I visited a small machine builder that makes filling equipment to order, each machine for one customer. They need a robotic machine that fills and stoppers small syringes held in nests. Their customers make short aseptic batches of veterinary vaccine, and people working near open syringes are their main contamination risk. They expect to build ten a year.

What it handles:
- Syringes with a 4.65 mm bore, 100 to a nest, in ten rows of ten at 20 × 18 mm pitch. A nest is 230 × 200 mm and weighs 0.7 kg full.
- Nests arrive in tubs of 260 × 230 × 97 mm.
- Rubber stoppers, 5.1 mm across and 7 mm high, arrive loose.
- The dose is 0.5 ml. Output is at least 2,500 syringes an hour.

The robot's tool face follows ISO 9409-1-31.5-4-M5, for grippers they already own. It carries 4.5 kg, centred up to 50 mm in front of the face and 40 mm off its axis.

The site:
- One side stands against the room's laminar-flow canopy, where operators open the tubs. Tubs go in and out there, without opening the machine to the room.
- Clean air moves down over the syringes at 0.45 m/s, and its particles are counted.
- Surfaces are wiped with disinfectant. Whatever touches product or stoppers comes out for sterilising.
- Floor space is 1.45 × 1.45 m with everything shut, handles included. The ceiling is at 2.9 m, and the floor takes 1,100 kg.
- The supply is 400 V three-phase with neutral, and 4 kW is available.
- Product arrives by a line with a 25 mm clamp flange to DIN 32676.

Operators must see the whole process and reach every station. Opening any access stops all motion, on two channels. The firm's own fitters look after the machines, so they must be able to replace a failed drive on site.

---

**The time for one nest**

At 2,500 syringes an hour a nest of 100 may take 144 s. Single heads would need at least 100 stops, or 150 s at 1.5 s each, so I work in pairs, one nest pitch (18 mm) apart. The needles stand three pitches and one pair of rows away from the stoppering heads. Filling needs 50 stops and stoppering 50, and 28 serve both, which makes 72. At 1.5 s each, plus 12 s to change nests, that is 120 s, or 3,000 an hour.

The needle lift has the hardest move, 90 mm in 0.20 s. At 500 mm/s that leaves 20 ms for each ramp, or 25 m/s². Shaft, arm and carriage weigh about 6.5 kg, so they need 6.5 × (25 + 9.8) = 226 N. The drive gives 360 N rated and 1,000 N peak. The screw's inertia adds about 230 N. The rotor's has yet to be worked out, and may take 540 N of the peak.

**Moving nests over a clean deck**

A cross-slide could carry the nest. The far tub and the heads lie 600 mm apart from left to right, and stepping takes the nest up to 150 mm further, so about 750 mm of guideway would lie open beside the syringes. In a closed six-axis arm every moving seal is a rotary one. It stands in the front left quarter, within 650 mm of both tubs and the stoppering heads.

A complete sealed arm could be bought, but one failed drive would then send the whole arm away. I build it from cast links and catalogue drives. J1 to J3 are modules of reducer, frameless motor, brake and encoder, which screw into their links. J4 and J5 have small servos with belts.

**What each joint must hold**

The upper arm is 290 mm long, the forearm 310 mm, and the flange lies 70 mm beyond J5. The payload's centre is therefore up to 720 mm from J2.

- J1 carries no weight moment. Its 76 N m turns about 5 kg m² (estimated) at some 15 rad/s².
- J2: 4.5 × 9.81 × 0.72 = 32 N m, plus about 70 N m for the links (23 kg at 0.31 m, estimated). The reducer is rated at 118 N m, and the motor gives 2.4 × 80 = 192 N m.
- J3: 19 N m of payload and about 14 N m of forearm, against 51 N m.
- J4: 5.6 N m of payload with the wrist bent square, plus 0.2 N m for the wrist itself, against 6.5 N m.
- J5: 4.5 × 9.81 × 0.126 = 5.6 N m, and about 0.2 N m for the wrist's own weight. At 50:1 its motor would hold only 5.5 N m, so the reducer has 100:1. The motor's 0.16 N m then gives 0.16 × 100 × 0.65 = 10 N m after losses. J5 turns at only 360° a second, but the 250° or so of a nest change take it 0.7 s at that speed.
- J6: 4.5 × 9.81 × 0.04 = 1.77 N m, against 1.8 N m.

In daily work J5 holds only the nest, its acetal carrier and the bracket, about 1.7 kg and 3 N m. Crossed roller bearings in the reducers take the tilting loads. At J2's peak of 304 N m the most loaded of the foot's four M10 screws sees about 304 / 0.196 = 1.6 kN.

**Cables inside the joints**

An outside hose would shed particles and be hard to wipe, so the harness rises through the foot and the hollow joints. The cables may twist 360° a metre. J1's 180° needs 500 mm, and a clamp 320 mm under the deck gives 525. J2 needs 354 mm and has about 355. J3 and J4 together need 1,146 mm and have about 1,160, thanks to a loose coil in the elbow's tail. The last two have almost no margin: J2's and J4's ranges must shrink if the built lengths fall short.

**Tubs through the wall**

A plain hatch would stand open at every change. Instead each tub rides on a drawer with 330 mm of travel and two clear shutters, one of which closes the hatch at either end. A locking bolt holds the drawer at both ends, and the drives stand still while it is between them. The hatch is then open, but only to the canopy. The drawers are 238 mm apart, which leaves 8 mm between 230 mm tubs.

Over each tub a lifter draws out the nest or puts it back, with eight 10 mm suction cups. At 0.7 bar they pull 44 N in theory, and half of that is still three times the nest's 6.9 N.

**Dosing and stoppering**

A piston pump would add sliding, wetted parts to sterilise. I use two roller pumps with a silicone element of 1.6 mm bore. One turn sweeps about 0.39 ml, less what the rollers displace, so I expect 0.5 ml from one and a half turns. The needle is one tube of 2.2 × 0.5 mm that passes right through its holder, so the product meets no weld.

A stopper pushed straight into the barrel would trap air. An insertion tube of 4.4 mm outside and 3.8 mm inside squeezes the stopper and leaves 0.125 mm all round for air to escape. Its nose tapers to 4 mm to find the barrel.

A vibrating bowl sorts the stoppers into two lanes. A finger swings two at a time under the rods.

**Air and glass**

Over 1.11 m² of ceiling, 0.45 m/s is 0.50 m³/s. It leaves through 324 slots at the deck, 0.207 m² in all, at 2.4 m/s, which keeps the chamber above room pressure. A tube on the deck draws the particle counter's sample.

The walls are 10 mm toughened glass with five hinged doors. The glass of the widest leaf weighs 0.772 × 1.179 × 25 = 23 kg. With strip and handle the leaf is about 25 kg, and its hinges, 865 mm apart, each see about 110 N sideways. Door switches, drawer locks and four emergency stops cut the drives on two channels. The same switches, with their magnets left unwired, guard the screwed covers: one hangs behind each cabinet panel and fixed pane, and one lies under the hood lid. That one reaches over the filter, so its two screws come out before a filter change.

**Making ten a year**

- Arm links and covers, except the small milled wrist body, are sand cast in A356 and machined at their seats. Patterns suit ten sets, and hollow links milled from solid would become mostly chips.
- The frame is 50 × 50 × 5 mm 304 tube, sawn and welded to a 15 mm deck of 316.
- Sheet parts are laser cut, with plain folds.
- Columns, pump heads and holders are turned from 316. Drive plates are milled in 6061, with their bearing and rod seats bored in one set-up so that the guides run parallel.
- Reducers, motors, ball screws, locks, filter, fan and cut glass are bought.

**Assembly and service**

The frame is welded first. Feeder, columns and lift drives follow, then stations, pumps and arm, and last the air unit, cabinet and doors. Each lift is turned about its sleeve until its heads stand over a gauge, then tightened. The arm is built from the base outwards. Dowels are pressed into the links before these meet their reducers, so their press force never crosses a reducer's bearing.

**Check against the brief**

- Output: 3,000 an hour by the cycle above. The 12 s nest change is to be tested. The drives also stand still during the four drawer strokes of each nest. At 2,500 these may take 24 s in all, which is to be tested too.
- Dose: to be tested and calibrated. Pushing stoppers through the insertion tube: to be tested.
- Payload: met at J1 to J3 and J5, J2 by estimated link masses. J4 and J6 have almost no margin; their loads with acceleration have to be worked out, and stronger drives chosen if needed. J5 carries 5.8 N m in the worst pose, against 10 N m rated.
- Tool face, tubs, nests and product flange: met.
- Floor space: met, 1,294 × 1,281 mm over the handles. Height: met, 2,601 mm.
- Mass: about 950 kg of the floor's 1,100, to be weighed. The 400 V supply: met. Power: about 4 kW, with no margin. The two drive units alone may draw 6 kVA, so they must be capped to what the rest leaves, then tested.
- Particle counting: missed at the syringes, since the tube's mouth is only 293 mm above the deck, below them; it must rise to their height. Downflow: to be tested. The fan's inlet slots are tight, at about 12 m/s, and need more area unless the fan's curve covers their loss.
- Tub change, sight and reach: met. The farthest station, the stoppering heads, lies 532 mm behind the front doors, within an arm's length. Two-channel stop: met for the drives at doors, drawers and screwed covers; not shown for the feed's three vibrators, which the safety PLC must cut too, on two channels, and that is to be tested. The main switch must be off before a cabinet panel, fixed pane or the hood lid is opened. Since someone will forget that and reach moving drives, the four panels, the two panes and the lid each have a two-channel switch like the doors', and the lid's stops the fan too. How long the fan's wheel runs on is to be tested.
- Wiping: missed at the drawers' rods and under the bowl, to be tested elsewhere. Arm and columns are closed and sealed, but the drawers' ball bushes run on open rods, and a 4 mm gap under the bowl leads to its drive. The rods need covers and the gap a skirt.
- Sterilising: met. Finger, head arms, hopper and pump hose come off by hand; bowl, trough, track and product port need tools.
- Replacing drives: met, but J6's motor is bonded into the wrist body and changes with it, and the harness has to be drawn out before a module of J1 to J3 can be changed.

Other points stay open. The joints can reach the glass, so the controller limits the arm's speed by its gap to it: 750 mm/s over 100 mm, 250 mm/s over 30 mm and 50 mm/s over 10 mm; under 10 mm it trips. The parked arm is only 17 mm from the left doors. Sorting the loose stoppers is still to be tested: the selector's ledges are drawn 3.4 and 2 mm wide, but these widths have to be proved with real stoppers, and corrected if needed, before release.

design.py (build123d, millimetres) builds the pieces and their assembly, and ends with product, the parts list, where each made piece names the folder of its shop programs. Part 1 of 6:

FILE: design.py
"""Robotic nest filling and stoppering machine: a six-axis arm, two tub stations, two pumps and a stoppering station under a glass barrier."""

import math
import re
from bisect import bisect
from collections import defaultdict, namedtuple
from contextlib import contextmanager
from functools import cache
from itertools import accumulate

from build123d import *


X, Y, Z = Vector(1, 0, 0), Vector(0, 1, 0), Vector(0, 0, 1)
CUT = Mode.SUBTRACT
UP = (Align.CENTER, Align.CENTER, Align.MIN)
PITCH = {2.5: 0.45, 3: 0.5, 4: 0.7, 5: 0.8, 6: 1, 8: 1.25, 10: 1.5, 16: 2}  # metric coarse threads
CLEAR = {2.5: 2.9, 3: 3.4, 4: 4.5, 5: 5.5, 6: 6.6, 8: 9, 10: 11}  # ISO 273 clearance holes
CAP_HEAD = {2.5: 4.5, 3: 5.5, 4: 7, 5: 8.5, 6: 10, 8: 13, 10: 16}  # ISO 4762
BUTTON_HEAD = {3: 5.7, 4: 7.6, 5: 9.5, 6: 10.5, 10: 17.5}  # ISO 7380
CLINCH_HOLE = 5.4  # for an M4 self-clinching nut
PLAY, TIGHT, BOND = 0.04, 0.09, 0.05  # on the diameter: a pilot, a press fit, a glue line
WIDE_PLAY, RING_GRIP = 0.12, 0.03  # a pilot over 90 across; the N7 seat of a bearing's outer ring, or a small steel press fit
LEAD_IN = 0.5
PIN_GRIP, PIN_SLIP = 0.02, 0.03  # a dowel's hole is reamed so much under its size where it is pressed, and so much over where it slides


def at(x, y, z, axis=Z, across=None):
    """A place whose own z runs along axis."""
    axis = Vector(axis).normalized()
    return Location(Plane((x, y, z), x_dir=across or (Y if abs(axis.X) > 0.9 else X - axis * axis.X), z_dir=axis))


def circle_of(d, n, z=0, start=0, axis=Z):
    """n places on a bolt circle."""
    turns = [math.radians(start + 360 * k / n) for k in range(n)]
    return [at(d / 2 * math.cos(t), d / 2 * math.sin(t), z, axis) for t in turns]


DECK_Z = 900  # the deck above the floor

# ---------------------------------------------------------------- sizes of the arm

ARM_AT = (-362, -187)
SHOULDER_Z, UPPER_ARM, ASIDE, FOREARM, FLANGE = 375, 290, 20, 310, 70
HEADING, LEAN, DIP = 51, 6, 49  # J1 from +x, the upper arm from the vertical, the forearm below the horizontal
J1_ZERO = -90  # the middle of its range faces the front
BASE_SEAM, ARM_SEAM, NECK_SEAM = 185, 140, 120  # the J1 seam above the deck, the J2 and J3 seams from J1, the J4 seam from J3
COLUMN_R, BARREL_R, ELBOW_R, NECK_R = 87, 82, 66, 55
FOOT_R, FOOT_SEAL, FOOT_PCD, FOOT_BORE = 116, 3, 196, 150
FOOT_SHIM_D, FOOT_SEAL_FREE, BRIDGE_T, BRIDGE_DROP = 214, 4, 8, 320
WALL, SHOULDER_WALL, WEB, FLOOR, STOCK = 8, 14, 12, 10, 2  # cast walls, reducer seat, link floor, machining stock
GASKET, GASKET_FREE, LIP_SQUEEZE = 1, 1.5, 0.8  # a cover's sponge gasket, fitted and free; a face seal's lip

# Hollow strain wave units and the frameless motors behind them. z = 0 is the underside of the unit's flange
Reducer = namedtuple("Reducer", "od flange pcd m body depth out low bore shaft out_d out_pcd in_d in_pcd in_m pad pilot seal")
Motor = namedtuple("Motor", "od stack gap bore race race_od race_w lead")  # lead: the radius at which its leads leave, to the rear
LARGE = Reducer(147, 11, 132, 5, 115, 32.5, 25, -39.5, 36, 44, 97, 72, 54, 45, 4, 5, 120, 156)
MIDDLE = Reducer(115, 9, 102, 4, 90, 27.5, 21, -33.5, 29, 35, 76, 57, 42, 35.5, 3, 5, 95, 124)
SMALL = Reducer(84, 7, 74, 3, 64, 28.5, 20, -35.5, 19, 24, 54, 40, 32, 25.5, 3, 0, 64, 94)
MOTOR = {LARGE: Motor(100, 15, 75, 62, 60, 78, 10, 44), MIDDLE: Motor(85, 13, 63, 51, 50, 65, 7, 38.5)}
HARNESS = {LARGE: (12, 11.5), MIDDLE: (10, 8.8), SMALL: (6, 5.3)}  # lanes through a joint, and their radius
FACED_SEAT = {LARGE: 82, SMALL: 47}  # under the output's screws and the cable tube's head, in the floors of shoulder and forearm
CABLE_TUBE, CLAMP_SEAT = {LARGE: (31, 34), MIDDLE: (24, 27), SMALL: (16, 18)}, {LARGE: 31, SMALL: 21}  # a tube's inside and outside, and the seat of the clamp in its head
LANES_OF = {"J5": (0, 1), "J6": (3, 4), "J4": (6, 7), "J3": (8, 9), "J2": (10, 11)}  # each motor's power cable and encoder cable
VACUUM_LANE, USER_LANE, POWER_D, SIGNAL_D, HARNESS_GRIP, J6_WAY = 2, 5, 5, 4, 8, 11
COIL_AT, COIL_R, COIL_TURNS, COIL_PITCH = (-88, 20, -8), 27, 2.5, 17  # the wrist's six lines lie in a loose coil in the elbow's tail
UNIT_SCREWS, PILOT_DEPTH, SEAL_DEPTH, END_TURNS = 12, 2, 4.5, 5.5
END_ROOM = 0.5  # between a rotor shaft's shoulder and its rear bearing, since the reducer alone locates the shaft
BRAKE_L, BRAKE_PCD, STANDOFF, BOARD_D, BOARD_BORE, BOARD_T, MAGNET_D = 14, 86, 8, 94, 40, 1.6, 70
BOARD_PLUG, BOARD_NOTCH, LEAD_WAY = (0, -33), (16, 34), 5.5  # the notch for the motor's leads: its width, and the radius of its floor
ZERO_PIN, ZERO_PIN_IN, ZERO_PIN_HOLE = 3, 5, 6.5  # a dowel, pressed into each link, sets its zero: its size, how far it enters the reducer, and the depth of both holes
ZERO_PIN_SEAT, ZERO_PIN_SLIP = ZERO_PIN - PIN_GRIP, ZERO_PIN + PIN_SLIP  # its hole in the link, and the one that each reducer's output is ordered with
Stack = namedtuple("Stack", "stator race can brake board")  # the rear face of each, along the axis


def stack(u):
    motor = MOTOR[u]
    stator = u.low - 3 - motor.stack
    race = stator - 9 - motor.race_w
    return Stack(stator, race, race - 3, race - 3 - BRAKE_L, race - 3 - BRAKE_L - STANDOFF - BOARD_T)


def seat(u, seam):
    """Where a unit's flange lies, measured like the seam that it turns at."""
    return seam + 0.5 + PILOT_DEPTH - u.out


# Each unit's place in the link that holds it, and in the link that it turns
J1_IN_BASE, J1_IN_SHOULDER = at(0, 0, seat(LARGE, BASE_SEAM)), at(0, 0, seat(LARGE, BASE_SEAM) - SHOULDER_Z)
J2_AT = at(0, seat(LARGE, ARM_SEAM), 0, Y)
J3_IN_ELBOW, J3_IN_UPPER_ARM = at(0, seat(MIDDLE, ARM_SEAM) - ASIDE, 0, Y), at(UPPER_ARM, seat(MIDDLE, ARM_SEAM), 0, Y)
J4_AT = at(seat(SMALL, NECK_SEAM), 0, 0, X)

# Shoulder: a mitred bend, closed by a dome. Dome rows: height above the mitre, half width, half length
MITRE = at(0, 0, 0, Z - Y)
DOME = [(-1, 87.2, 124), (12, 85.5, 111), (27, 80, 94), (41, 69, 76), (52, 55, 57)]
DOME_SCREWS = [(0, -104, 11), (-71, 36, 12), (71, 36, 12)]  # on the mitre: across, up the slope, height of the head's seat

# Upper arm: rows along it (x, from and to across, from and to toward the shoulder, fullness)
SIDE = Plane((0, 0, 0), x_dir=X, z_dir=-Y)
ARM_RIM = 182
ARM_ROWS = [(-86, -86, 86, -212, -146, (7, 2.6)), (10, -86, 86, -212, -146, (7, 2.6)), (70, -83, 83, -209, -146, (7, 2.6)), (140, -72, 72, -204, -146, (7, 2.6)),
            (215, -64, 64, -203, -146, (7, 2.6)), (280, -68, 68, -206, -146, (7, 2.6)), (358, -68, 68, -206, -146, (7, 2.6))]
ARM_ENDS = dict(start=(86, "z"), end=(68, "z"), at=SIDE, draft=2)
ARM_SCREWS = [(70, -68), (70, 68), (210, -50), (210, 50)]
ARM_SCREW_SEAT, ARM_BOSSES = 161, [(0, 0, z) for _, z in ARM_SCREWS]

# Elbow: rows along the forearm; the cover has a flat crown, a facet that falls to the tail, and a scoop over the neck
ELBOW_ROWS = [(-140, -38, 28, -38, 82, (5, 3.2), 0), (-100, -53, 38, -47, 86, (5, 3.2), 0), (-60, -72, 46, -54, 88, (5, 3.2), 0), (-15, -81, 62, -58, 88, (5, 3.2), 0),
              (35, -72, 70, -58, 88, (5, 3.2), 0), (85, -62, 71, -58, 86, (4.5, 3), 0), (114, -58, 67, -57, 82, (4, 2.6), 0)]
ELBOW_ENDS = dict(start=(24, "flat"), end=(16, "flat"), at=SIDE, draft=2)
ELBOW_RIM, ELBOW_CROWN, ELBOW_WALL = -56, -80, 5
RIDGE, RIDGE_ANGLE, TAIL_SLOPE = (-80, -35), 48, 11
SCOOP = [(14, -104), (52, -42), (72, -28), (150, -14), (150, -104)]
ELBOW_SCREWS = [(-84, -38), (4, 46), (27, -45)]
ELBOW_SCREW_SEAT, ELBOW_BOSSES = -68, (-140, 100, -80)

# Belt drives of J4 and J5, HTD 3M, 6 wide
BELT_PITCH, BELT_W, BELT_BACK, PULLEY_W, GROOVE_D = 3, 6, 1.2, 9, 1.9
ROLL_TEETH, ROLL_SPAN, BEND_TEETH, BEND_SPAN = 40, 45, 30, 105
SERVO_SQUARE, SERVO_PILOT, SERVO_PCD, SERVO_SHAFT = 40, 30, 46, 8  # the usual 40 mm servo flange
SHAFT_FLAT = 0.5  # a pulley's set screw bears on a flat this deep
ROLL_SERVO_Z = 11
ROLL_SERVO_Y = -math.sqrt(ROLL_SPAN**2 - ROLL_SERVO_Z**2)
ROLL_PULLEY_X = seat(SMALL, NECK_SEAM) + SMALL.low - PULLEY_W
ROLL_PLATE_X, ROLL_PLATE_T, ROLL_PAD_Y, ROLL_SCREWS_Z, BELT_SHIM = 47, 8, -22, (-13, 36), 0.5

# Forearm and wrist, x from J3; the sockets lie on the -z side
FORE_ROWS = [(118, -54, 54, -55, 54, 2.1, 0), (150, -58, 58, -59, 52, 2.9, 0), (190, -60, 60, -60, 49, 3.7, 0), (225, -60, 60, -58, 47, 4.3, 0), (275, -59, 59, -52, 47, 4.6, 0)]
FORK_ROWS = [(205, -60, 60, -59, 48, 4, 0), (225, -60, 60, -58, 47, 4.3, 0), (255, -59, 59, -54, 47, 4.6, 0), (280, -58, 58, -49, 47, 6, 0), (305, -58, 58, -47, 47, 7, 0), (357, -58, 58, -47, 47, 7, 0)]
SEAM_SLANT = 18
WRIST_SEAM = Pos(238, 0, 0) * Rot(0, SEAM_SLANT, 0) * at(0, 0, 0, X)  # its x runs across, its y up the slant
CHEEK_R, CHEEK_IN, CHEEK_OUT, THROAT_X, CAP_D, CAP_T = 47, 23.5, 54, 257, 90, 4
BEND_ROOM = 132.5
LOW_SCREWS, TOP_SCREWS = [(-39, -44), (39, -44)], [(-9, 34), (9, 34)]
LOW_SEAT, TOP_SEAT = 11, 4
SEAM_PINS, SEAM_PIN_HOLE = [(0, 38), (-31, -47)], 6.5
SOCKET_X, SOCKET_Z, SOCKET_L, SOCKET_W, SOCKET_T = 174, -59, 84, 46, 5
SOCKET_SCREWS = [(-37, 0), (37, 0), (0, -18.5), (0, 18.5)]
SOCKETS, AIR_PORTS = [(-22, 3), (22, 3)], [(-7, -7), (7, -7), (-6, 6), (6, 6)]
AIR_TUBE, AIR_PORT_H, AIR_PORT_DEPTH = 4, 9, 7  # a push-in fitting: its tube, its height, and how far the tube goes in
FORE_PLUGS = [at(192, -43, -48, -Z), at(137, -26, -47, -Z)]
FLAT_OD, FLAT_BODY, FLAT_OUT, FLAT_PCD, FLAT_SEAT, FLAT_FLANGE, FLAT_IN = 82, 66, 60, 74, 36, 5, 12  # the flat J5 unit
BEND_PULLEY_Y, BEND_SERVO_Y, BRACKET_T, BRACKET_FOOT = 43, 36, 3, [(19, -22), (19, 2)]
HAND_W, HAND_R, HAND_NOSE, HAND_TAIL, HAND_SEAT = 45, 36, 40, -27, 21.7
HAND_SCREWS = [Rot(0, 0, a) * Pos(26, 0) for a in (70, 110, 250, 290)]
TRUNNION_SCREWS = [Rot(0, 0, a) * Pos(24.5, 0) for a in (52, 128, 232, 308)]
TWIST_SQUARE, TWIST_BODY, TWIST_PILOT, TWIST_PCD, TWIST_FACE, TWIST_OUT, TWIST_OUT_PCD = 44, 42, 40, 52, 58, 24, 13  # the J6 unit, size 11
TWIST_BACK, TWIST_FLANGE = 28, 5
TWIST_BORE, TWIST_STACK_X, TWIST_WAYS = 40, 6, (-1.5, -15.5)  # the holes for its motor's leads, and its brake's and encoder's
TOOL_PCD, TOOL_PILOT, TOOL_SPIGOT = 31.5, 20, 4  # ISO 9409-1-31.5-4-M5
CARRIER_X, CARRIER_L, CARRIER_W, CARRIER_Z, CARRIER_T = 88, 236, 190, 24, 16
NEST_PITCH, NEST_ROWS = (20, 18), 10
CARRIER_SCREWS, CARRIER_LAP = [(9, y) for y in (-19.5, -6.5, 6.5, 19.5)], 28
CARRIER_PINS = [(21, -19), (21, 19)]

BASE = Pos(*ARM_AT, DECK_Z)
SHOULDER = BASE * Rot(0, 0, HEADING) * Pos(0, 0, SHOULDER_Z)
UPPER = SHOULDER * Rot(0, LEAN - 90, 0)
ELBOW = UPPER * Pos(UPPER_ARM, ASIDE, 0) * Rot(0, 90 + DIP - LEAN, 0)
WRIST_AT, FORE_WAY = (ELBOW * Pos(FOREARM, 0, 0)).position, Plane(ELBOW).x_dir
ACROSS = Y.cross(FORE_WAY).normalized()
FORE = Location(Plane(ELBOW.position, x_dir=FORE_WAY, z_dir=FORE_WAY.cross(ACROSS)))
HAND = Location(Plane(WRIST_AT, x_dir=Y, z_dir=Y.cross(ACROSS)))
TOOL = Location(Plane(WRIST_AT, x_dir=Y, z_dir=Z))
CHEEK_A, CHEEK_B = at(FOREARM, 0, 0, Y), at(FOREARM, 0, 0, -Y)  # on the J5 axis, looking out of each cheek

# Taught points of the arm: J1 to J6, from the parked pose as drawn. It works reaching over its back, so that its upper arm lies inboard, away from the left doors
OVER_THE_TOP = [(-50, 0, -5, 30, -50, -35), (-100, 15, -145, 80, 55, -135), (-137, 8, -253, 110, 130, -237)]
LOAD, UNLOAD = (-142.7, -30.6, -233.7, 44.1, 94.7, -206.3), (-174.3, -45.1, -210.8, -8.4, 101.2, -161.4)
ROUND_THE_COLUMN = [(-140.8, -0.7, -269.4, 87.4, 108.2, -237.9), (-139, 1.3, -271.1, 119.3, 130, -254.8), (-156.8, -5.6, -264.3, 131.2, 142.7, -257.4),
                    (-184.5, -6.6, -268.9, 105.3, 122.8, -244.5), (-226.7, -16.5, -266.4, 36.3, 113.6, -202.4)]
TO_UNLOAD = [(-157.4, 0.9, -272, 73.7, 104.7, -228.1), (-177.7, -16, -253.3, 11.5, 105.5, -182.4)]
NEST_STOPS = [(-217.18, -43, -224.18, 49.94, 97.56, -210.98), (-217.09, -39.93, -229.4, 49.95, 99.71, -210.92), (-216.99, -36.92, -234.42, 49.99, 101.72, -210.87)]

# ---------------------------------------------------------------- sizes of the frame and the barrier

HALF, TUBE, TUBE_WALL, TUBE_R = 592, 50, 5, 6  # half the width over the posts, and their section
POST_AT, RAIL_L = HALF - TUBE / 2, 2 * (HALF - TUBE)
FRAME_Z, TOP_Z, DECK_T, SOLE_T = 100, 2293, 15, 16
BEAM_Z = TOP_Z - TUBE
WALLS = {side: Rot(0, 0, turn) * Pos(0, -HALF) for side, turn in (("front", 0), ("right", 90), ("rear", 180), ("left", 270))}  # x along each, y inward
CORNERS = [Rot(0, 0, turn) * Pos(-POST_AT, -POST_AT) for turn in (0, 90, 180, 270)]
PANEL_Z, PANEL_T, PANEL_SCREWS_Z = (105, 898), 1.5, (220, 770)
CONTROLS, STOP_AT = {"Emergency stop": (330, 780), "Main switch": (430, 640), "Mains gland": (430, 260)}, (430, 780)  # the other three walls have a stop button each
TOUCH_SIZE, TOUCH_AT, TOUCH_SCREWS = (150, 210), (-500, 1500), [(x, y) for x in (-30, 30) for y in (-85, 85)]  # on the left rear post
TOUCH_PLATE_T, TOUCH_WAY = 4, (-500, 800)
BOXES = {"Arm controller": ((-280, -290), (445, 365, 270)), "Servo drives": ((250, -410), (400, 200, 180)), "Control unit": ((300, 0), (300, 120, 130)), "Power supply": ((230, 430), (130, 120, 125)),
         "Vacuum unit": ((-300, 30), (200, 140, 120)), "Particle counter": ((480, -140), (130, 100, 120))}
FLOOR_Z, FLOOR_T, EARTH_AT = FRAME_Z + TUBE, 3, (-500, -60)

GLASS_T, GLASS_Z, STRIP_T, STRIP_Z = 10, (1061, BEAM_Z - 3), 3, (DECK_Z + 3, 1058)
SLOT_L, SLOT_W, SLOT_PITCH, SLOT_ROWS, SLOT_Z, BLOCK_PITCH = 129, 5, 10, 12, 919, 150
LUG_Z, LUG_T, LUG_FOOT = 1048, 4, 18
LUG_RISE, LUG_EDGE = 39, 61  # a hole in toughened glass keeps 20 from an edge and 60 from a corner (EN 12150-1), so an end lug has its peak at its inner end
GLASS_HOLE, PANE_HOLE, GLASS_SLEEVE = 12, 14, 8  # a door floats 2 each way on its screws, a fixed pane 3; the room is filled with silicone once the glass is set
DOOR_DISC, PANE_DISC, PANE_LAP = (18, 2), (26, 4), 2  # the clamp discs, across and thick
MID_LUG, END_LUG = [(0, LUG_RISE), (-19, 0), (19, 0)], [(0, LUG_RISE), (LUG_FOOT - LUG_EDGE, 0), (0, 0)]
Leaf = namedtuple("Leaf", "width first_block blocks mid_lugs")
LEAVES = {"Wide": Leaf(772, 24, 5, (268, 505)), "Narrow": Leaf(300, 10, 2, ()), "Side": Leaf(469, 22, 3, (235,))}
RIGHT_POST_Y = 38  # between the right pane and the hopper's door
FIXED_LEAF, RIGHT_LEAF = Leaf(2 * HALF, 77.5, 7, ()), Leaf(HALF + RIGHT_POST_Y + TUBE / 2, 39, 4, ())  # under the rear and the right pane
PRODUCT_PORT = (-450, 1250)  # in the right pane
DOORS = {"front left door": ("front", "Wide", -538, 1), "front right door": ("front", "Narrow", 538, -1),  # wall, leaf, its hinged edge along the wall, which way it runs
         "side near door": ("left", "Side", 538, -1), "side far door": ("left", "Side", -404, 1),
         "hopper door": ("right", "Side", 538, -1)}  # for filling the hopper and clearing the bowl
HINGE_Z, HINGE_SCREWS, HINGE_OUT, HINGE_T, HINGE_REACH = (1255, 2120), (-18, 18), 8, 5, 27
GRIP_Z, GRIP_W, GRIP_H, GRIP_T = 1846, 60, 224, 15
BOW_D, BOW_SPAN, BOW_OUT, BOW_R, ROSE_T = 12, 100, 32, 18, 2
BOW_U, GRIP_SCREWS = 44, [(26, -52), (26, 0), (26, 52)]  # from the meeting edge
BOW_WELL = (10, 4)  # the heads of a bow's screws lie in the back of the grip plate
INTERLOCKS, INTERLOCK_SIZE, INTERLOCK_SCREWS = {"front": (140, 330), "left": (150, -30), "right": (170,)}, (130, 28, 36), (-45, 45)
KEEPER_SIZE = (60, 28, 3)
# The covers that are screwed on outside the frame have the same switches: along the wall (the right pane's has its own place), and how far behind the cover
COVER_SWITCH, PANE_SWITCH, COVER_SWITCH_Y, DECK_RAIL_Z = 150, -250, TUBE / 2 - GLASS_T, DECK_Z - DECK_T - TUBE
LID_SWITCH, SWITCH_BOSS = 230, (12, 20)  # along the right wall; two bosses hold it clear of the hood's lip
SIDE_POST_Y, POST_WAYS_Z, CABLE_WAY, CABLE_D = 433, (BEAM_Z - 18, 500), 12, 6  # cables run down inside the corner posts
USED_WAYS = {0: (0, 1, 2, 3), 1: (0, 2), 2: (1, 2, 3), 3: (1, 2, 3)}  # of each post's four holes; the others are plugged
BAR_W, BAR_T, SHORT_BAR = 30, 15, HALF - TUBE - 15
CEILING_Z = TOP_Z - BAR_T
LONG_CLIPS, SHORT_CLIPS = (-420, -140, 140, 420), (85, 280, 455)
TRANSOM_X, TRANSOM_Z = 25, 2016
HATCH = ((-27, 451), 1297)  # in the rear pane, for the tub drawers. The rear wall stands against the room's laminar-flow canopy, under which tubs are peeled, loaded and taken off
SILL_Z, SILL_NOTCH_Z, SHUTTER_GAP = 1100, 1091, 3  # the rear strip rises into it, round the tables
FILTER_PLATE_T, HOOD_H, HOOD_T, HOOD_LIP, HOOD_SCREWS, FAN_PCD = 3, 300, 2, 25, (-400, 0, 400), 380
FILTER_SIZE, FILTER_RIM, FILTER_H, FILTER_GASKET, FILTER_POST_D = 1100, 20, 70, (6, 4), 12  # its gasket, free and squeezed

# ---------------------------------------------------------------- sizes of the stations; heights from the deck

STATIONS_X, STATION_W, STATION_Y, CHEEK_T = (-331, -93), 212, (105, 570), 10
GUIDE_D, GUIDE_X, GUIDE_Z, TABLE_Z, TABLE_T, TABLE_Y = 16, 72, 160, 197, 6, (100, HALF + 4)
PULL = (8, 150, 60, 22)  # the drawer handle: rod, span, height, bend radius
SHOE, SHOE_W, SHOES_Y, DRAWER_STROKE = 30, 34, (130, 225), 330
STATION_FEET, GUARD_Y, GUARD_LEGS, GUARD_SCREWS, TAIL_Y, TAIL_H = (-70, 70), 212, (28, 136), (-30, 30), 545, 122
TUB_Y, TUB_BOTTOM, PEG_D = 400, (187, 217), 8  # six pegs centre a standard syringe tub
STATION_PINS, STATION_TIES, STATION_TIE_D = (-30, 30), [(-92, 105), (92, 105)], 12
# A drawer carries two clear shutters: one closes the hatch when it is in, the other when it is out. A lock holds it at both ends
SHUTTER_W, SHUTTER_T, SHUTTER_FOOT, SHUTTER_SCREWS, PULL_Z = 234, 6, 32, (-90, -45, 45, 90), 32
SHUTTERS_Y, LOCK_SIZE, LOCK_SCREWS = (TABLE_Y[1] - DRAWER_STROKE, TABLE_Y[1]), (50, 48, 85), [(-17, 120), (17, 120)]
LOCK_KEEPER, LOCK_GAP = (40, 28, 3), 4  # over the lock the table sags 0.8 by its weight, and 2 more under a hand's 100 N
BOLT_D, BOLT_L, BOLT_STROKE, BOLT_HOLE, BOLT_Y = 10, 30, 13, 12, 532
LOCK_TOP, BOLT_TIP = TABLE_Z - LOCK_KEEPER[2] - LOCK_GAP, TABLE_Z + TABLE_T - 1

SHAFT_D, BUSH_OD, BUSH_L, COLUMN_PCD = 25, 28, 25, 38
SLEEVE_IN, SLEEVE_OUT, WIPER_OD, WIPER_L = 10, 20, 33, 5  # the sleeve that centres a column on its drive, and the wiper round its shaft
WIPER_SKIRT, CAP_BRIM, CAP_NECK, ROD_SEAM_Z, NEEDLE_SEAM_Z = 35, (90, 10), 66, 372, 565
COLUMN_FERRULE, PROBE_FERRULE = (77.5, 4), (25, 3.5)  # flanges of ISO 2852 and DIN 32676 clamp unions, across and thick
CLOCKS, CLOCK_D, CLOCK_DEPTH = [(0, -8.5), (0, 8.5)], 5, 10  # the dowels in each end of a lift's shaft
COLUMNS = {"Short": (48, 370), "Tube": (48, 445), "Rod": (76, 585), "Needle": (58, 625)}  # diameter, height
Lift = namedtuple("Lift", "at turn column shaft stroke speed")
LIFTS = {"left lifter": Lift((-475, TUB_Y), 0, "Short", "Lifter", 320, 400), "right lifter": Lift((51, TUB_Y), 180, "Short", "Lifter", 320, 400), "tube lift": Lift((159, 190), 0, "Tube", "Tube", 60, 500),
         "rod lift": Lift((81, 167), 180, "Rod", "Head", 150, 500), "needle lift": Lift((447, -290), 90, "Needle", "Head", 100, 500)}
CLOCK_HOLE, SLIP_HOLE = CLOCK_D - PIN_GRIP, CLOCK_D + PIN_SLIP  # a dowel is pressed into one piece, and slides in the other
CLOCK_POSITION = 0.04  # of the dowel holes in a head arm and in the top of a lift's shaft
PAIR_HOLE, FOOT_PIN_HOLE = 5.1, 8.1  # in carriages and deck: room for a pair of dowels, where screws then hold the place
SHAFT_TOP, HUB_T, HUB_DEPTH, ARM_T = {"Lifter": 705, "Tube": 538, "Head": 770}, 10, 25, 20
# The drive of each lift hangs under the deck
SCREW_X, TIE_Y, TIE_D, TIE_L, CARRIAGE_Z, CARRIAGE_T, NUT_PCD, LIFT_SERVO_PCD = 62, 42, 16, 438, -110, 30, 38, 70
HEAD_PLATE_T, MOTOR_PLATE_T, TIE_HEAD_SEAT, TIE_SEAT, TIE_FIT = 20, 12, 9, 4, 16.02
BALL_BUSH_OD, END_RACE, SUPPORT_L, SUPPORT_PILOT = 24, (10, 26, 8), 80, 50  # a 6000 bearing steadies the screw's free end
END_SEAT, END_FLOAT, END_JOURNAL, END_SHOULDER = END_RACE[1] + 0.01, 1, END_RACE[0] + 0.01, 12.5  # its outer ring floats in an H7 seat, its inner ring is pressed on a k5 journal
THRUST_Z, COUPLING_Z = (-18, -2), (-70, -35)  # below the motor plate
TIES = [(SCREW_X, -TIE_Y), (SCREW_X, TIE_Y)]
HEAD_PLATE_Z = -DECK_T - HEAD_PLATE_T
MOTOR_PLATE_Z = HEAD_PLATE_Z - TIE_L + 2 * TIE_SEAT - MOTOR_PLATE_T

LIFTER_W, LIFTER_L, LIFTER_BAR, LIFTER_H, LIFTER_EAR, LIFTER_SEAT = 222, 230, 24, 28, 144, 8
GALLERY_X, GALLERY_Y, GALLERY_Z, SHAFT_BORE, SHAFT_PORT_Z = 94, 100, 17, 6, 28  # vacuum rises through a lifter's shaft and runs round its frame
STEM_L, CUP_H, STEMS = 91, 15, [(x * GALLERY_X, y * 60) for x in (-1, 1) for y in (-1, 1)] + [(x * 55, y * GALLERY_Y) for x in (-1, 1) for y in (-1, 1)]

# The arm holds the nest at this heading under the heads, and steps it so that each pair of syringes meets the needles first
HEADS = Pos(268, -60) * Rot(0, 0, 12)
NEEDLES = HEADS * Pos(3 * NEST_PITCH[0], 2 * NEST_PITCH[1])
PAIR = [Pos(0, way * NEST_PITCH[1] / 2) for way in (-1, 1)]
ROD_D, ROD_TIP, NEEDLE_D, NEEDLE_TIP, HOLDER_L, HOLDER_SOCKET = 3, 600, 2.2, 520, 64, 12
NEEDLE_WALL, NEEDLE_STUB, CAP_SPIGOT = 0.5, 12, 6  # the filling line is pushed straight on to the needle's upper end
INSERT_D, INSERT_BORE, INSERT_TIP, FUNNEL_L, FUNNEL_D, FUNNEL_ANGLE = 4.4, 3.8, 500, 28, 6, 60  # for a barrel of 4.65 bore
INSERT_NOSE, HOLDER_HEAD, HOLDER_WELL = (4, 1.5), 6, 5.5  # the tube's tapered end, across and long
BARB_BORE, BARB_NECK, BARB_D, BARB_L, LINE_D = 1.2, 2, 2.5, 7, 3.2  # for silicone line 1.6 x 3.2
SWING_AT, SWING_ANGLE, SWING_TOP, BAR_Z, FINGER_Z, FINGER_T = (328, -255), 40, 500, 620, 572, 8
TO_HEADS = HEADS.position - Vector(SWING_AT)
SWING_R, SWUNG = round(TO_HEADS.length), Pos(*SWING_AT) * Rot(0, 0, math.degrees(math.atan2(TO_HEADS.Y, TO_HEADS.X)))
POCKETS = [(SWUNG.inverse() * HEADS * head).position for head in PAIR]
SWING = Pos(0, 0, DECK_Z) * SWUNG * Rot(0, 0, -SWING_ANGLE)  # at rest its pockets lie under the track
GEARED_D, GEARED_PCD, GEARED_PILOT, GEARED_SHAFT, GEARED_OUT, GEARED_FLAT = 82, 70, 26, 14, 36, 6

PUMPS_AT, PUMP_TURN = ((174, -340), (305, -340)), -59
PUMP_D, PUMP_WALL, PUMP_H, COLLAR_T, HEAD_D, TRACK_D, HEAD_TOP, LID_T = 114, 10, 228, 15, 104, 66, 378, 12
HOSE_Z, HOSE_D, HOSE_WALL, ROLLER_D, ROLLER_L, HOSE_Y = 335, 4.8, 1.6, 14, 30, (-6, 6)
ROLLER_GAP, HOSE_GRIP = 2.7, 4.5  # the rollers squeeze the hose's two walls by a sixth; one and a half turns give 0.5 ml
HOSE_LEAVES, HOSE_BEND, HOSE_END, HOSE_FLOOR, HOSE_WINDOW, ROTOR_D = 57.6, 15, 60, 332, 22, 56  # it leaves the track on a tangent, so many degrees from its ports
PUMP_GASKET, PUMP_GASKET_FREE = 1, 1.2  # under a column, squeezed and as bought
PUMP_SEAL, DRAIN_D, DRAIN_R, DRAIN_DROP = (35, 7), 5.5, 26, 10.5  # what a split hose spills stays over the shaft seal, and drains to the deck at the back
CONNECTOR_L, HEAD_SEAMS = 14, (303, 372)
ROLLER_PCD = TRACK_D - 2 * ROLLER_GAP - ROLLER_D
LID_SCREWS = [Rot(0, 0, a) * Pos(43, 0) for a in (35, 155)]

BOWL_AT, BOWL_D, BOWL_Z, BOWL_H, BOWL_T, BOWL_FLOOR_T, DRUM_D, STAGE_Z, STAGE_T = (395, 370), 360, 475, 114, 2, 6, 350, 240, 10
STAGE_LEGS, FEEDER_SCREWS = circle_of(240, 3, start=90), circle_of(200, 3, start=30)
BUFFER_D, BUFFER_H, BUFFER_PLATE, BUFFER_STUD, BUFFER_TAP = 30, 19.5, 2, 20, 7  # the bowl's drive floats on three rubber buffers, which its 31 kg squeeze from 20
JACK_M, JACK_GAP, JACK_THREAD, JACK_L = 16, 5, 31, 39  # hollow jack screws under the buffers and on the track's posts set their heights by 3 each way
TRACK_Z, TRACK_T, LANE_W, LANE_DEPTH, STOPPER_HOLE = FINGER_Z + FINGER_T + 0.5, 10, 5.6, 7.5, 5.4  # for stoppers 5.1 across and 7 high
TRACK_HALF, COVER_T, SIGHT_SLOT, TRACK_SENSOR, FEED_PLATE_T = 14, 2, 2.5, (28, 34, 16), 12
VIBRATOR_Y, VIBRATOR, SHAKER, TRACK_POSTS = 120, (40, 100, 60), (40, 70, 36), [(555, 90), (555, 150)]
TRACK_BRACKET_Z, TRACK_SCREWS = TRACK_Z - VIBRATOR[2] - FEED_PLATE_T, [(x, y) for x in (-15, 15) for y in (-25, 25)]
RAMP_W, RAMP_T, RAMP_RISE, RAMP_START = 30, 2, 102.5, -135
# The selector follows the ramp, in the bowl's rim. Its two lanes are wide at first, and the stoppers run along their outer walls
SELECTOR_SPAN, SELECTOR_FLOOR, SELECTOR_H, SELECTOR_IN, SELECTOR_END, LANE_ROOM, LANE_WALL = 55, 2.5, 8, 148, -187, 13, 2
SCALLOPS, LEDGE, NARROWS, LANE_TURNS = (3.4, 8, 17), (2, 23, 31), (35, 40), (12, 26.3)  # each ledge's width, and from and to how many degrees along the selector
SCALLOP_D, SCALLOP_PITCH, WINDOW_REACH, FENCE_GAP, FENCE_T = 2.5, 3.2, 12.8, 5.4, 2  # a window is 9.4 wide at least: a stopper, 8.7 across its corners, falls through it any way up
HOPPER_X, HOPPER_Y, HOPPER_Z, HOPPER_T, HOPPER_SLOPE, HOPPER_WALL = (195, 535), (400, 574), (705, 985), 2, 36, 135
HOPPER_POSTS, HOPPER_FOOT_T, TROUGH_X, TROUGH_Y, TROUGH_H = [(512, 548), (325, 556)], 20, (330, 530), (396, 490), 58
OUTLET_X, OUTLET_Y, LINER_SLOPE, TROUGH_GAP, POST_BOSS = (425, 526), 486, 40, 3, 19  # two sloping liners lead to the outlet; the trough shakes free under it
STEADY_POST, STEADY_Z = (241, 185), (225, 420)
DECK_WAYS = {"track": (528, VIBRATOR_Y), "track sensor": (528, 90), "shaker": (526, 520), "feeder": (BOWL_AT[0], BOWL_AT[1] - 60),
             "left drawer": (STATIONS_X[0], 520), "right drawer": (STATIONS_X[1], 520)}  # M12 x 1.5 cable glands
MAST_AT, MAST_H, MAST_ARM_Z, LANCE_Z, SENSOR_X = (78, 290), 1105, 855, 645, 116
STAND_Z, STAND_T, STAND_POSTS, STAND_FEET = 35, 10, ((414, -385), (555, -385)), [(105, -420), (350, -420), (530, -420)]
SHELF_Z, CUPS_X, STAND_H, COMB_Z, FLAG_X, PROBE_AT = (150, 292), (461, 514), 455, 564, 240, (441, -338)
LINE_COLLAR_Z, LINE_COLLAR, LINE_PIN = 411, (24, 26), (3, 36)  # diameter and length of each
PROBE_UNION_Z, PROBE_FOOT, FERRULE_L = 170, -40, 13

# ---------------------------------------------------------------- sculpted bodies


def station(x, y0, y1, z0, z1, n, mid, slope, side):
    """The outline across X at x: y0 to y1 wide at height mid, z0 to z1 high. n: 2 an ellipse, 3 full, 6 nearly square; (above, below) if they differ. Both halves lean in from mid by slope, the draft."""
    y, half, edges = (y0 + y1) / 2, (y1 - y0) / 2, []
    for high, power in zip((z1 - mid, z0 - mid), n if isinstance(n, tuple) else (n, n)):
        if abs(high) < 1e-6:
            edges.append(Edge.make_line((x, y1, mid), (x, y0, mid)))
            continue
        lean = min(slope * abs(high), 0.6 * half)
        turns = [k * math.pi / 400 for k in range(401)]
        rise = [abs(math.sin(t)) ** (2 / power) if 0 < k < 400 else 0 for k, t in enumerate(turns)]
        fine = [Vector(x, y + (half - lean * r) * math.copysign(abs(math.cos(t)) ** (2 / power), math.cos(t)), mid + high * r) for t, r in zip(turns, rise)]
        run = [0, *accumulate((b - a).length for a, b in zip(fine, fine[1:]))]
        spots = [(bisect(run, s := run[-1] * k / 12) - 1, s) for k in range(1, 12)]
        points = [fine[0], *(fine[i] + (fine[i + 1] - fine[i]) * ((s - run[i]) / (run[i + 1] - run[i])) for i, s in spots), fine[-1]]
        ways = [Vector(0, -lean, way * high).normalized() * (run[-1] / 12) for way in (1, -1)]
        edges.append(Edge.make_spline(points, ways, parameters=list(range(13)), scale=False))
    return Wire([edges[side < 0], Edge.make_line((x, y0, mid), (x, y1, mid))] if side else edges)


def rounded(s, after, depth, how):
    """Rows that close the end s over depth: a "dome", a barrel about "y" or "z" (which narrows at its tip, for draft), or "flat" with an edge of that radius."""
    x, n, mid, out = s[0], *s[5:], []
    for f in (0.12, 0.2, 0.3, 0.4, 0.5, 0.6, 0.7, 0.8, 0.87, 0.93, 0.97, 0.99, 1):
        taper = depth * (1 - math.sqrt(1 - f * f)) / (after[0] - x) * (how == "flat")
        y0, y1, z0, z1 = (a + (b - a) * taper for a, b in zip(s[1:5], after[1:5]))
        y = (y0 + y1) / 2
        fy, fz = {"dome": (f, f), "y": (1, f), "z": (f, 1 - (1 - f) ** 4 * 1.3), "flat": (1, 1)}[how]
        edge = abs(depth) * (1 - f) * (how == "flat")
        out.append((x + depth * (1 - math.sqrt(1 - f * f)), y + (y0 - y) * fy + edge, y + (y1 - y) * fy - edge, mid + (z0 - mid) * fz + edge, mid + (z1 - mid) * fz - edge, n, mid))
    return out


def even(rows, step):
    """Rows at even steps, on curves that pass through the given ones and never overshoot them: a loft through uneven sections bulges."""
    flat = [(*r[:5], *(r[5] if isinstance(r[5], tuple) else (r[5], r[5])), r[6]) for r in rows]
    steps = [math.hypot(b[0] - a[0], max(abs(v - u) for u, v in zip(a[1:5], b[1:5]))) for a, b in zip(flat, flat[1:])]
    rates = [[(v - u) / h for u, v in zip(a, b)] for a, b, h in zip(flat, flat[1:], steps)]
    slopes = [rates[0], *([2 * p * q / (p + q) if p * q > 0 else 0 for p, q in zip(a, b)] for a, b in zip(rates, rates[1:])), rates[-1]]
    out, count = [], min(max(round(sum(steps) / step), 20), 48)
    for i in range(count):
        s, k = i * sum(steps) / (count - 1), 0
        while k < len(steps) - 1 and s > steps[k]:
            s, k = s - steps[k], k + 1
        t, h = s / steps[k], steps[k]
        r = [(1 + 2 * t) * (1 - t) ** 2 * a + t * (1 - t) ** 2 * h * p + t * t * (3 - 2 * t) * b + t * t * (t - 1) * h * q for a, b, p, q in zip(flat[k], flat[k + 1], slopes[k], slopes[k + 1])]
        out.append((*r[:5], (r[5], r[6]), r[7]))
    return out


def laid(rows, wall, start, end, past):
    rows = [(*r[:5], r[5] if len(r) > 5 else 2.5, r[6] if len(r) > 6 else (r[3] + r[4]) / 2) for r in rows]
    if wall:
        slope = lambda k, i: (rows[min(k + 1, len(rows) - 1)][i] - rows[max(k - 1, 0)][i]) / (rows[min(k + 1, len(rows) - 1)][0] - rows[max(k - 1, 0)][0])
        rows = [(r[0], *(r[i] + wall * math.hypot(1, slope(k, i)) * (1 if i % 2 else -1) for i in range(1, 5)), *r[5:]) for k, r in enumerate(rows)]
    for way, how in ((1, start), (-1, end)):
        first, rest = (rows[0], rows[1:]) if way > 0 else (rows[-1], rows[-2::-1])
        first = (first[0] + way * (wall if how else -past * bool(wall)), *first[1:])
        rows = ((rounded(first, rest[0], way * max(how[0] - wall, 1), how[1]) if how else [first]) + rest)[::way]
    return even(rows, 7 if start and start[1] == "flat" else 15)


def body(rows, wall=0.0, start=None, end=None, side=0, past=1.0, draft=1.5, at=Plane.XY):
    """A smooth solid along X through rows (x, y0, y1, z0, z1, n, mid); n and mid may be left off; mid = z0 (a flat bottom) is for solid bodies with square or dome ends only.
    start, end: (depth, "dome", "y", "z" or "flat") closes that end inside the first or last x, round or with an edge radius, and the next row lies further in than depth; None cuts it square and leaves it open.
    With wall: the room inside, which runs past an open end. side: 1 or -1 gives only what lies above or below mid; a room then reaches 1 past it, so that a half shell is the one less the other. at: where X, Y and Z lie."""
    rows = [(*r[:6], r[6] - side * bool(wall)) for r in laid(rows, wall, start, end, past)]
    near = [(rows[max(k - 1, 0)], rows[min(k + 1, len(rows) - 1)]) for k in range(len(rows))]
    steep = [min(math.hypot(1, max(abs(b[1] - a[1]), abs(b[2] - a[2])) / (b[0] - a[0])), 4) for a, b in near]
    return Solid.make_loft([at * station(*r, math.tan(math.radians(draft)) * s, side) for r, s in zip(rows, steep)])


# ---------------------------------------------------------------- features that many pieces share


def rod(d, z0, z1, mode=Mode.ADD):
    """A cylinder from z0 to z1 at each current place."""
    with Locations((0, 0, min(z0, z1))):
        Cylinder(d / 2, abs(z1 - z0), align=UP, mode=mode)


def cone(d0, d1, z0, z1, mode=Mode.ADD):
    with Locations((0, 0, z0)):
        Cone(d0 / 2, d1 / 2, z1 - z0, align=UP, mode=mode)


def block(x, y, z, mode=Mode.ADD):
    """A box between pairs of coordinates."""
    with Locations((sum(x) / 2, sum(y) / 2, sum(z) / 2)):
        Box(abs(x[1] - x[0]), abs(y[1] - y[0]), abs(z[1] - z[0]), mode=mode)


def holes(places, d, depth):
    """Holes that go in at each place, against its z."""
    with Locations(*places):
        rod(d, -depth, 0, CUT)


def taps(places, m, depth, through=False):
    """Tapped holes; a blind one is drilled three pitches deeper than its thread."""
    holes(places, m, depth)
    if not through:
        holes(places, round((m - PITCH[m]) * 20) / 20, depth + 3 * PITCH[m])


def spots(points, z=0, axis=Z):
    return [at(x, y, z, axis) for x, y in points]


def half_section(points, broken=LEAD_IN):
    """A turned outline from (diameter, z) points, with its square outside corners chamfered."""
    corners = [Vector(d / 2, z) for d, z in points]
    way = math.copysign(1, sum(a.cross(b).Z for a, b in zip(corners, corners[1:] + corners[:1])))
    outline = []
    for a, b, c in zip(corners[-1:] + corners[:-1], corners, corners[1:] + corners[:1]):
        come, go = b - a, c - b
        square = abs(come.dot(go)) < 1e-6 and come.cross(go).Z * way > 0
        if broken and square and b.X > 0 and min(come.length, go.length) >= 2.9 * broken:
            outline += [b - come.normalized() * broken, b + go.normalized() * broken]
        else:
            outline.append(b)
    return Face(Wire.make_polygon([(p.X, 0, p.Y) for p in (outline if way > 0 else outline[::-1])]))


def turned(points, broken=LEAD_IN, mode=Mode.ADD):
    """Revolves such an outline about z, at each current place."""
    add(Solid.revolve(half_section(points, broken), 360, Axis.Z), mode=mode)


def make_ring(bore, outside, length, broken=0.3):
    with BuildPart() as ring:
        turned([(bore, 0), (outside, 0), (outside, length), (bore, length)], broken)
    return ring.part


def rim_of(piece, place):
    """The face of a piece that lies in the plane of place, in that place's coordinates."""
    return max((place.inverse() * face for face in piece.faces().filter_by(Plane(place)) if abs((place.inverse() * face).center().Z) < 1e-3), key=lambda face: face.area)


def gasket_of(cover, place, screws):
    """A washer lies in each of its holes, and the cover is screwed down on these."""
    with BuildPart() as gasket:
        extrude(rim_of(cover, place), GASKET_FREE, dir=Z)
        holes([Pos(p.X, p.Y, GASKET_FREE) for p in ((place.inverse() * screw).position for screw in screws)], 10.4, GASKET_FREE)
    return gasket.part

# ---------------------------------------------------------------- standard screws and pins


def key_socket(size, top, depth):
    with BuildSketch(Plane.XY.offset(top)) as hexagon:
        RegularPolygon(size / 2, 6, major_radius=False)
    extrude(hexagon.sketch, -depth, mode=CUT)


def make_cap_screw(m, length):
    tip, head = min(0.12 * m, 0.6), CAP_HEAD[m]
    with BuildPart() as screw:
        turned([(0, -length), (m - 2 * tip, -length), (m, tip - length), (m, 0), (head, 0), (head, 0.9 * m), (0.9 * head, m), (0, m)], 0)
        key_socket(0.8 * m, m, 0.55 * m)
    return screw.part


def make_button_screw(m, length):
    tip, head, high = min(0.12 * m, 0.6), BUTTON_HEAD[m], 0.55 * m
    with BuildPart() as screw:
        turned([(0, -length), (m - 2 * tip, -length), (m, tip - length), (m, 0), (head, 0), (head, 0.15 * high), (0.9 * head, 0.4 * high), (0.8 * m, high), (0, high)], 0)
        key_socket(0.6 * m, high, 0.6 * high)
    return screw.part


def make_hex_screw(m, length):
    with BuildPart() as screw:
        turned([(0, -length), (0.76 * m, -length), (m, 0.12 * m - length), (m, 0), (0, 0)], 0)
        with BuildSketch():
            RegularPolygon(0.8 * m, 6, major_radius=False)
        extrude(amount=0.7 * m)
    return screw.part


def make_clinch_nut():
    """The hardened kind, made for stainless sheet."""
    with BuildPart() as nut:
        turned([(4, -0.9), (CLINCH_HOLE, -0.9), (CLINCH_HOLE, 0), (7.9, 0), (7.9, 2), (4, 2)], 0)
    return nut.part


def make_set_screw(m, length):
    with BuildPart() as screw:
        turned([(0, -length), (0.76 * m, -length), (m, 0.12 * m - length), (m, 0), (0, 0)], 0)
        key_socket(0.5 * m, 0, 0.4 * length)
    return screw.part


def make_dowel(d, length):
    with BuildPart() as pin:
        turned([(0, 0), (d, 0), (d, length), (0, length)])
    return pin.part


def make_stud(m, length):
    with BuildPart() as stud:
        rod(m, -length, 0)
    return stud.part


def make_nut(flats, m, high):
    with BuildPart() as nut:
        with BuildSketch():
            RegularPolygon(flats / 2, 6, major_radius=False)
            Circle(m / 2, mode=CUT)
        extrude(amount=high)
    return nut.part


def make_dome_nut(m):
    with BuildPart() as nut:
        with BuildSketch():
            RegularPolygon(0.8 * m, 6, major_radius=False)
        extrude(amount=0.8 * m)
        rod(1.52 * m, 0, 1.24 * m)
        with Locations((0, 0, 1.24 * m)):
            Sphere(0.755 * m)
        rod(m, 0, 1.2 * m, CUT)
    return nut.part


def make_wing_screw(m, length):
    with BuildPart() as screw:
        turned([(0, -length), (0.76 * m, -length), (m, 0.12 * m - length), (m, 0), (2.2 * m, 0), (1.7 * m, 1.3 * m), (0, 1.3 * m)], 0)
        with BuildSketch(Plane.XZ):
            rounded_outline([(x * m, y * m) for x, y in ((-0.9, 0.3), (0.9, 0.3), (2.5, 1.2), (2.2, 2.6), (0, 1), (-2.2, 2.6), (-2.5, 1.2))], 0.5 * m)
        extrude(amount=0.2 * m, both=True)
    return screw.part


def make_thumb_screw(length):
    with BuildPart() as screw:
        turned([(0, -length), (5, -length), (5, 0), (9, 0), (9, 6), (16, 7), (16, 13), (13, 15), (0, 15)], 0.4)
    return screw.part


# ---------------------------------------------------------------- stock lengths and folded sheet

K_FACTOR = 0.38


def make_bar(d, length, below=0, above=0, cross=()):
    """A round bar, tapped in its ends; cross: (height, diameter) of holes along x."""
    with BuildPart() as bar:
        rod(d, 0, length)
        if below:
            taps([at(0, 0, 0, -Z)], below, 2.5 * below)
        if above:
            taps([at(0, 0, length)], above, 2.5 * above)
        for z, hole in cross:
            holes([at(d / 2, 0, z, X)], hole, d)
    return bar.part


def make_pipe(d, wall, length):
    return make_ring(d - 2 * wall, d, length, 0)


def allowance(t, angle):
    """Half the flat length of a bend whose inside radius is the sheet's thickness."""
    return math.radians(abs(angle)) * (1 + K_FACTOR) * t / 2


def bend_lines(t, legs, angles):
    """The bends (x of the middle line, angle) and the flat length, for legs measured outside."""
    back = [2 * t * math.tan(math.radians(a) / 2) - allowance(t, a) for a in angles]
    flats = [leg - a - b for leg, a, b in zip(legs, [0, *back], [*back, 0])]
    return list(zip(accumulate(flats), angles)), sum(flats)


def fold(flat, t, bends):
    """Folds a flat sketch upward about lines along y; what lies before the first stays on z = 0."""
    place, start = Location(), -2000
    for x, angle in [*bends, (4000, 0)]:
        half = allowance(t, angle)
        leg = flat & Pos((start + x - half) / 2, 0) * Face.make_rect(x - half - start, 4000)
        add([place * Solid.extrude(face, Z * t) for face in leg.faces()])
        if angle:
            zone, hinge = (flat & Pos(x, 0) * Face.make_rect(half, 4000)).bounding_box(), Pos(x - half, 0, 2 * t)
            edge = Face(Wire.make_polygon([(0, y, z) for y, z in ((zone.min.Y, -t), (zone.max.Y, -t), (zone.max.Y, -2 * t), (zone.min.Y, -2 * t))]))
            add(place * hinge * Solid.revolve(edge, angle, Axis((0, 0, 0), -Y)))
            place, start = place * hinge * Rot(0, -angle, 0) * Pos(-x - half, 0, -2 * t), x + half


def rounded_outline(points, r, mode=Mode.ADD):
    """A polygon with all its corners rounded, in the current sketch."""
    face = Face(Wire.make_polygon(points))
    face = face if face.normal_at().Z > 0 else Face(Wire.make_polygon(points[::-1]))
    add(face.fillet_2d(r, face.vertices()), mode=mode)


def round_about(points, r):
    """The outline that lies r outside the given points, in the current sketch."""
    wire = Wire.make_polygon(points).offset_2d(r)
    face = Face(wire)
    add(face if face.normal_at().Z > 0 else -face)


def round_holes(points, d):
    with Locations(*points):
        Circle(d / 2, mode=CUT)


# ---------------------------------------------------------------- joint modules


def make_unit_housing(u):
    top = u.out - 4
    with BuildPart() as housing:
        turned([(u.shaft + 1, -u.depth), (u.body - PLAY, -u.depth), (u.body - PLAY, 0), (u.od, 0), (u.od, u.flange), (u.body, u.flange), (u.body, top), (u.out_d + 1, top), (u.out_d + 1, 2), (u.shaft + 1, 2)])
        holes(circle_of(u.pcd, UNIT_SCREWS, u.flange), CLEAR[u.m], u.flange)
    return housing.part


def output_taps(u):
    return circle_of(u.out_pcd, UNIT_SCREWS, u.out)


def zero_pin(u):
    return Rot(0, 0, 180 / UNIT_SCREWS) * Pos(u.out_pcd / 2, 0, u.out)


def input_taps(u):
    return circle_of(u.in_pcd, 6, u.low, axis=-Z)


def make_unit_output(u):
    with BuildPart() as output:
        turned([(u.shaft + 1, 2.3), (u.out_d - PLAY, 2.3), (u.out_d - PLAY, u.out), (u.shaft + 1, u.out)])
        holes(output_taps(u), u.m, 9)
        holes([zero_pin(u)], ZERO_PIN_SLIP, ZERO_PIN_HOLE)
    return output.part


def make_unit_input(u):
    collar = -u.depth - 0.3
    with BuildPart() as shaft:
        turned([(u.bore, u.low), (u.in_d - PLAY, u.low), (u.in_d - PLAY, collar), (u.shaft, collar), (u.shaft, u.out + 1), (u.bore, u.out + 1)], 0.3)
        holes(input_taps(u), u.in_m, 5.5)
    return shaft.part


def make_can(u):
    """Holds the stator, the rotor's bearing and the brake, and centres them on the reducer's body."""
    motor, z = MOTOR[u], stack(u)
    race_top, ring_seat, pilot = z.race + motor.race_w + 2, motor.race_od - RING_GRIP, u.pilot - WIDE_PLAY
    with BuildPart() as can:
        turned([(u.body, 0), (u.od, 0), (u.od, -u.pad), (pilot, -u.pad), (pilot, -u.pad - WEB), (u.pilot - 0.6, -u.pad - WEB - 1), (u.pilot - 0.6, z.can),
                (motor.race_od - 5, z.can), (motor.race_od - 5, z.race), (ring_seat, z.race), (ring_seat, race_top), (motor.od - 2.4, race_top),
                (motor.od - 2.4, z.stator), (motor.od + BOND, z.stator), (motor.od + BOND, -u.depth - 1), (u.body, -u.depth - 1)])
        holes(circle_of(u.pcd, UNIT_SCREWS), CLEAR[u.m], u.pad)
        taps(circle_of(BRAKE_PCD, 3, z.can, 60, -Z), 3, 7)
        holes([Pos(0, motor.lead, race_top)], LEAD_WAY, race_top - z.can)
    return can.part


def make_stator(u):
    motor = MOTOR[u]
    with BuildPart() as stator:
        turned([(motor.gap, 0), (motor.gap + 2, 0), (motor.gap + 2, -END_TURNS), (motor.od - 6, -END_TURNS), (motor.od - 6, 0), (motor.od, 0), (motor.od, motor.stack), (motor.od - 6, motor.stack),
                (motor.od - 6, motor.stack + END_TURNS), (motor.gap + 2, motor.stack + END_TURNS), (motor.gap + 2, motor.stack), (motor.gap, motor.stack)])
    return stator.part


def make_rotor(u):
    return make_ring(MOTOR[u].bore, MOTOR[u].gap - 1.2, MOTOR[u].stack)


def make_rotor_shaft(u):
    motor, z = MOTOR[u], stack(u)
    cup, web, shoulder, end = u.low + 3, u.low - 5, z.race + motor.race_w + END_ROOM, z.brake - 5
    with BuildPart() as shaft:
        turned([(u.in_d, cup), (motor.bore + 4, cup), (motor.bore + 4, u.low - 3), (motor.bore - BOND, u.low - 3), (motor.bore - BOND, z.stator - 2), (motor.bore - BOND, shoulder),
                (motor.race - BOND, shoulder), (motor.race - BOND, z.race), (motor.race - 1 - BOND, z.race), (motor.race - 1 - BOND, z.brake), (motor.race - 2 - BOND, z.brake), (motor.race - 2 - BOND, end),
                (u.in_d + 0.5, end), (u.in_d + 0.5, web), (u.bore - 1, web), (u.bore - 1, u.low), (u.in_d, u.low)], 0.3)
        holes(circle_of(u.in_pcd, 6, u.low), CLEAR[u.in_m], 5)
    return shaft.part


def make_race(motor, inner):
    middle = (motor.race + motor.race_od) / 2
    return make_ring(motor.race, middle - 0.4, motor.race_w) if inner else make_ring(middle + 0.4, motor.race_od, motor.race_w)


def standoff_taps():
    return circle_of(BRAKE_PCD, 3, 0, 0, -Z)


def make_brake(u):
    """Coil, armature and counter plate; springs press the disc between the last two."""
    race = MOTOR[u].race
    with BuildPart() as brake:
        turned([(race + 8, 0), (u.pilot - 1, 0), (u.pilot - 1, BRAKE_L), (race + 8, BRAKE_L), (race + 8, BRAKE_L - 2), (race + 19, BRAKE_L - 2), (race + 19, BRAKE_L - 5.4), (race + 8, BRAKE_L - 5.4)])
        holes(circle_of(BRAKE_PCD, 3, 0, 60, -Z), CLEAR[3], BRAKE_L)
        holes(standoff_taps(), 3, 7)
        holes([Pos(0, MOTOR[u].lead, BRAKE_L)], LEAD_WAY, BRAKE_L)
    return brake.part


def make_brake_disc(u):
    """The hub, and the friction disc that floats on its splines; they are drawn as one"""
    race = MOTOR[u].race
    with BuildPart() as disc:
        turned([(race - 1, 2), (race + 7, 2), (race + 7, BRAKE_L - 5.3), (race + 18, BRAKE_L - 5.3), (race + 18, BRAKE_L - 2.1), (race + 7, BRAKE_L - 2.1), (race + 7, BRAKE_L - 0.5), (race - 1, BRAKE_L - 0.5)], 0.3)
    return disc.part


def make_magnet_ring(u):
    return make_ring(MOTOR[u].race - 2, MAGNET_D, 4)


def make_standoff():
    with BuildPart() as standoff:
        with BuildSketch():
            RegularPolygon(2.75, 6, major_radius=False)
        extrude(amount=STANDOFF)
        rod(3, -6, 0)
        holes([Pos(0, 0, STANDOFF)], 3, 6)
    return standoff.part


def make_encoder_board():
    with BuildPart() as board:
        rod(BOARD_D, 0, BOARD_T)
        holes([Pos(0, 0, BOARD_T)], BOARD_BORE, BOARD_T)
        holes(circle_of(BRAKE_PCD, 3, BOARD_T), 3.2, BOARD_T)
        block((-BOARD_NOTCH[0] / 2, BOARD_NOTCH[0] / 2), (BOARD_NOTCH[1], BOARD_D), (0, BOARD_T), CUT)
    return board.part


def tube_end(u):
    return stack(u).board if u in MOTOR else u.low - PULLEY_W - 1


def make_cable_tube(u):
    """Lines the spinning bore; its head is bonded into the link's floor."""
    (inside, outside), floor, head = CABLE_TUBE[u], u.out + FLOOR, u.shaft + 3 - BOND
    seat, foot = CLAMP_SEAT.get(u, inside), floor - HARNESS_GRIP
    flare = [(seat, foot + 2), (inside + 2, foot + 2), (inside, foot + 1)] if seat > inside else []
    with BuildPart() as tube:
        turned([(inside, tube_end(u)), (outside, tube_end(u)), (outside, u.out + 2), (head, u.out + 2), (head, floor), (u.shaft + 7, floor), (u.shaft + 7, floor + 2), (seat + 4, floor + 2), (seat, floor), *flare], 0.3)
    return tube.part


def lane(k, u):
    count, r = HARNESS[u]
    return r * math.cos(2 * math.pi * k / count), r * math.sin(2 * math.pi * k / count)


def lane_d(k):
    return POWER_D if k in dict(LANES_OF.values()) else SIGNAL_D


def make_harness_clamp(u):
    """A rubber plug, slit to each hole, that grips the cables where they leave a cable tube."""
    with BuildPart() as clamp:
        rod(CLAMP_SEAT[u] + 0.4, 0, HARNESS_GRIP)
        for k in range(HARNESS[u][0]):
            holes(spots([lane(k, u)], HARNESS_GRIP), lane_d(k), HARNESS_GRIP)
    return clamp.part


def make_face_seal(u):
    """A fluoroelastomer ring, pressed into the mouth; its lip runs on the next link's face."""
    tight, lip = u.seal + 0.4, SEAL_DEPTH + 1 + LIP_SQUEEZE
    with BuildPart() as seal:
        turned([(u.seal - 12, 0), (tight, 0), (tight, SEAL_DEPTH - 0.5), (u.seal - 3, lip), (u.seal - 6, lip), (u.seal - 12, 2.5)], 0)
    return seal.part


def mouth(u):
    """Machines the seat of a unit, and the recess of its seal, at the current place."""
    face, wide = u.out - PILOT_DEPTH - 1, u.od + 1
    turned([(0, face + 5), (u.seal + 1, face + 5), (u.seal + 1, face), (u.seal, face - LEAD_IN), (u.seal, face - SEAL_DEPTH), (wide, face - SEAL_DEPTH), (wide, -u.pad),
            (u.pilot + 1, -u.pad), (u.pilot, -u.pad - LEAD_IN), (u.pilot, -u.pad - WEB - 1), (0, -u.pad - WEB - 1)], 0, CUT)
    taps(circle_of(u.pcd, UNIT_SCREWS, -u.pad), u.m, WEB + 1, through=True)


def cored_mouth(u):
    """The same seat as the core leaves it, with the core's print."""
    rod(u.od + 1 - 2 * STOCK, STOCK - u.pad, u.out + 25)
    rod(u.pilot - 2 * STOCK, -u.pad - WEB - 2, STOCK)


def driven_face(u):
    """Machines the pilot and the holes by which a link sits on a unit's output."""
    face, floor = u.out - PILOT_DEPTH, u.out + FLOOR
    turned([(0, face - 5), (u.out_d + 1, face - 5), (u.out_d + 1, face), (u.out_d, face + LEAD_IN), (u.out_d, u.out), (u.shaft + 3, u.out), (u.shaft + 3, floor + 1), (0, floor + 1)], 0, CUT)
    holes(circle_of(u.out_pcd, UNIT_SCREWS, floor + 1), CLEAR[u.m], FLOOR + 1)
    holes([zero_pin(u) * at(0, 0, 0, -Z)], ZERO_PIN_SEAT, ZERO_PIN_HOLE)


def faced_seat(u):
    rod(FACED_SEAT[u], u.out + FLOOR, u.out + FLOOR + STOCK + 1, CUT)
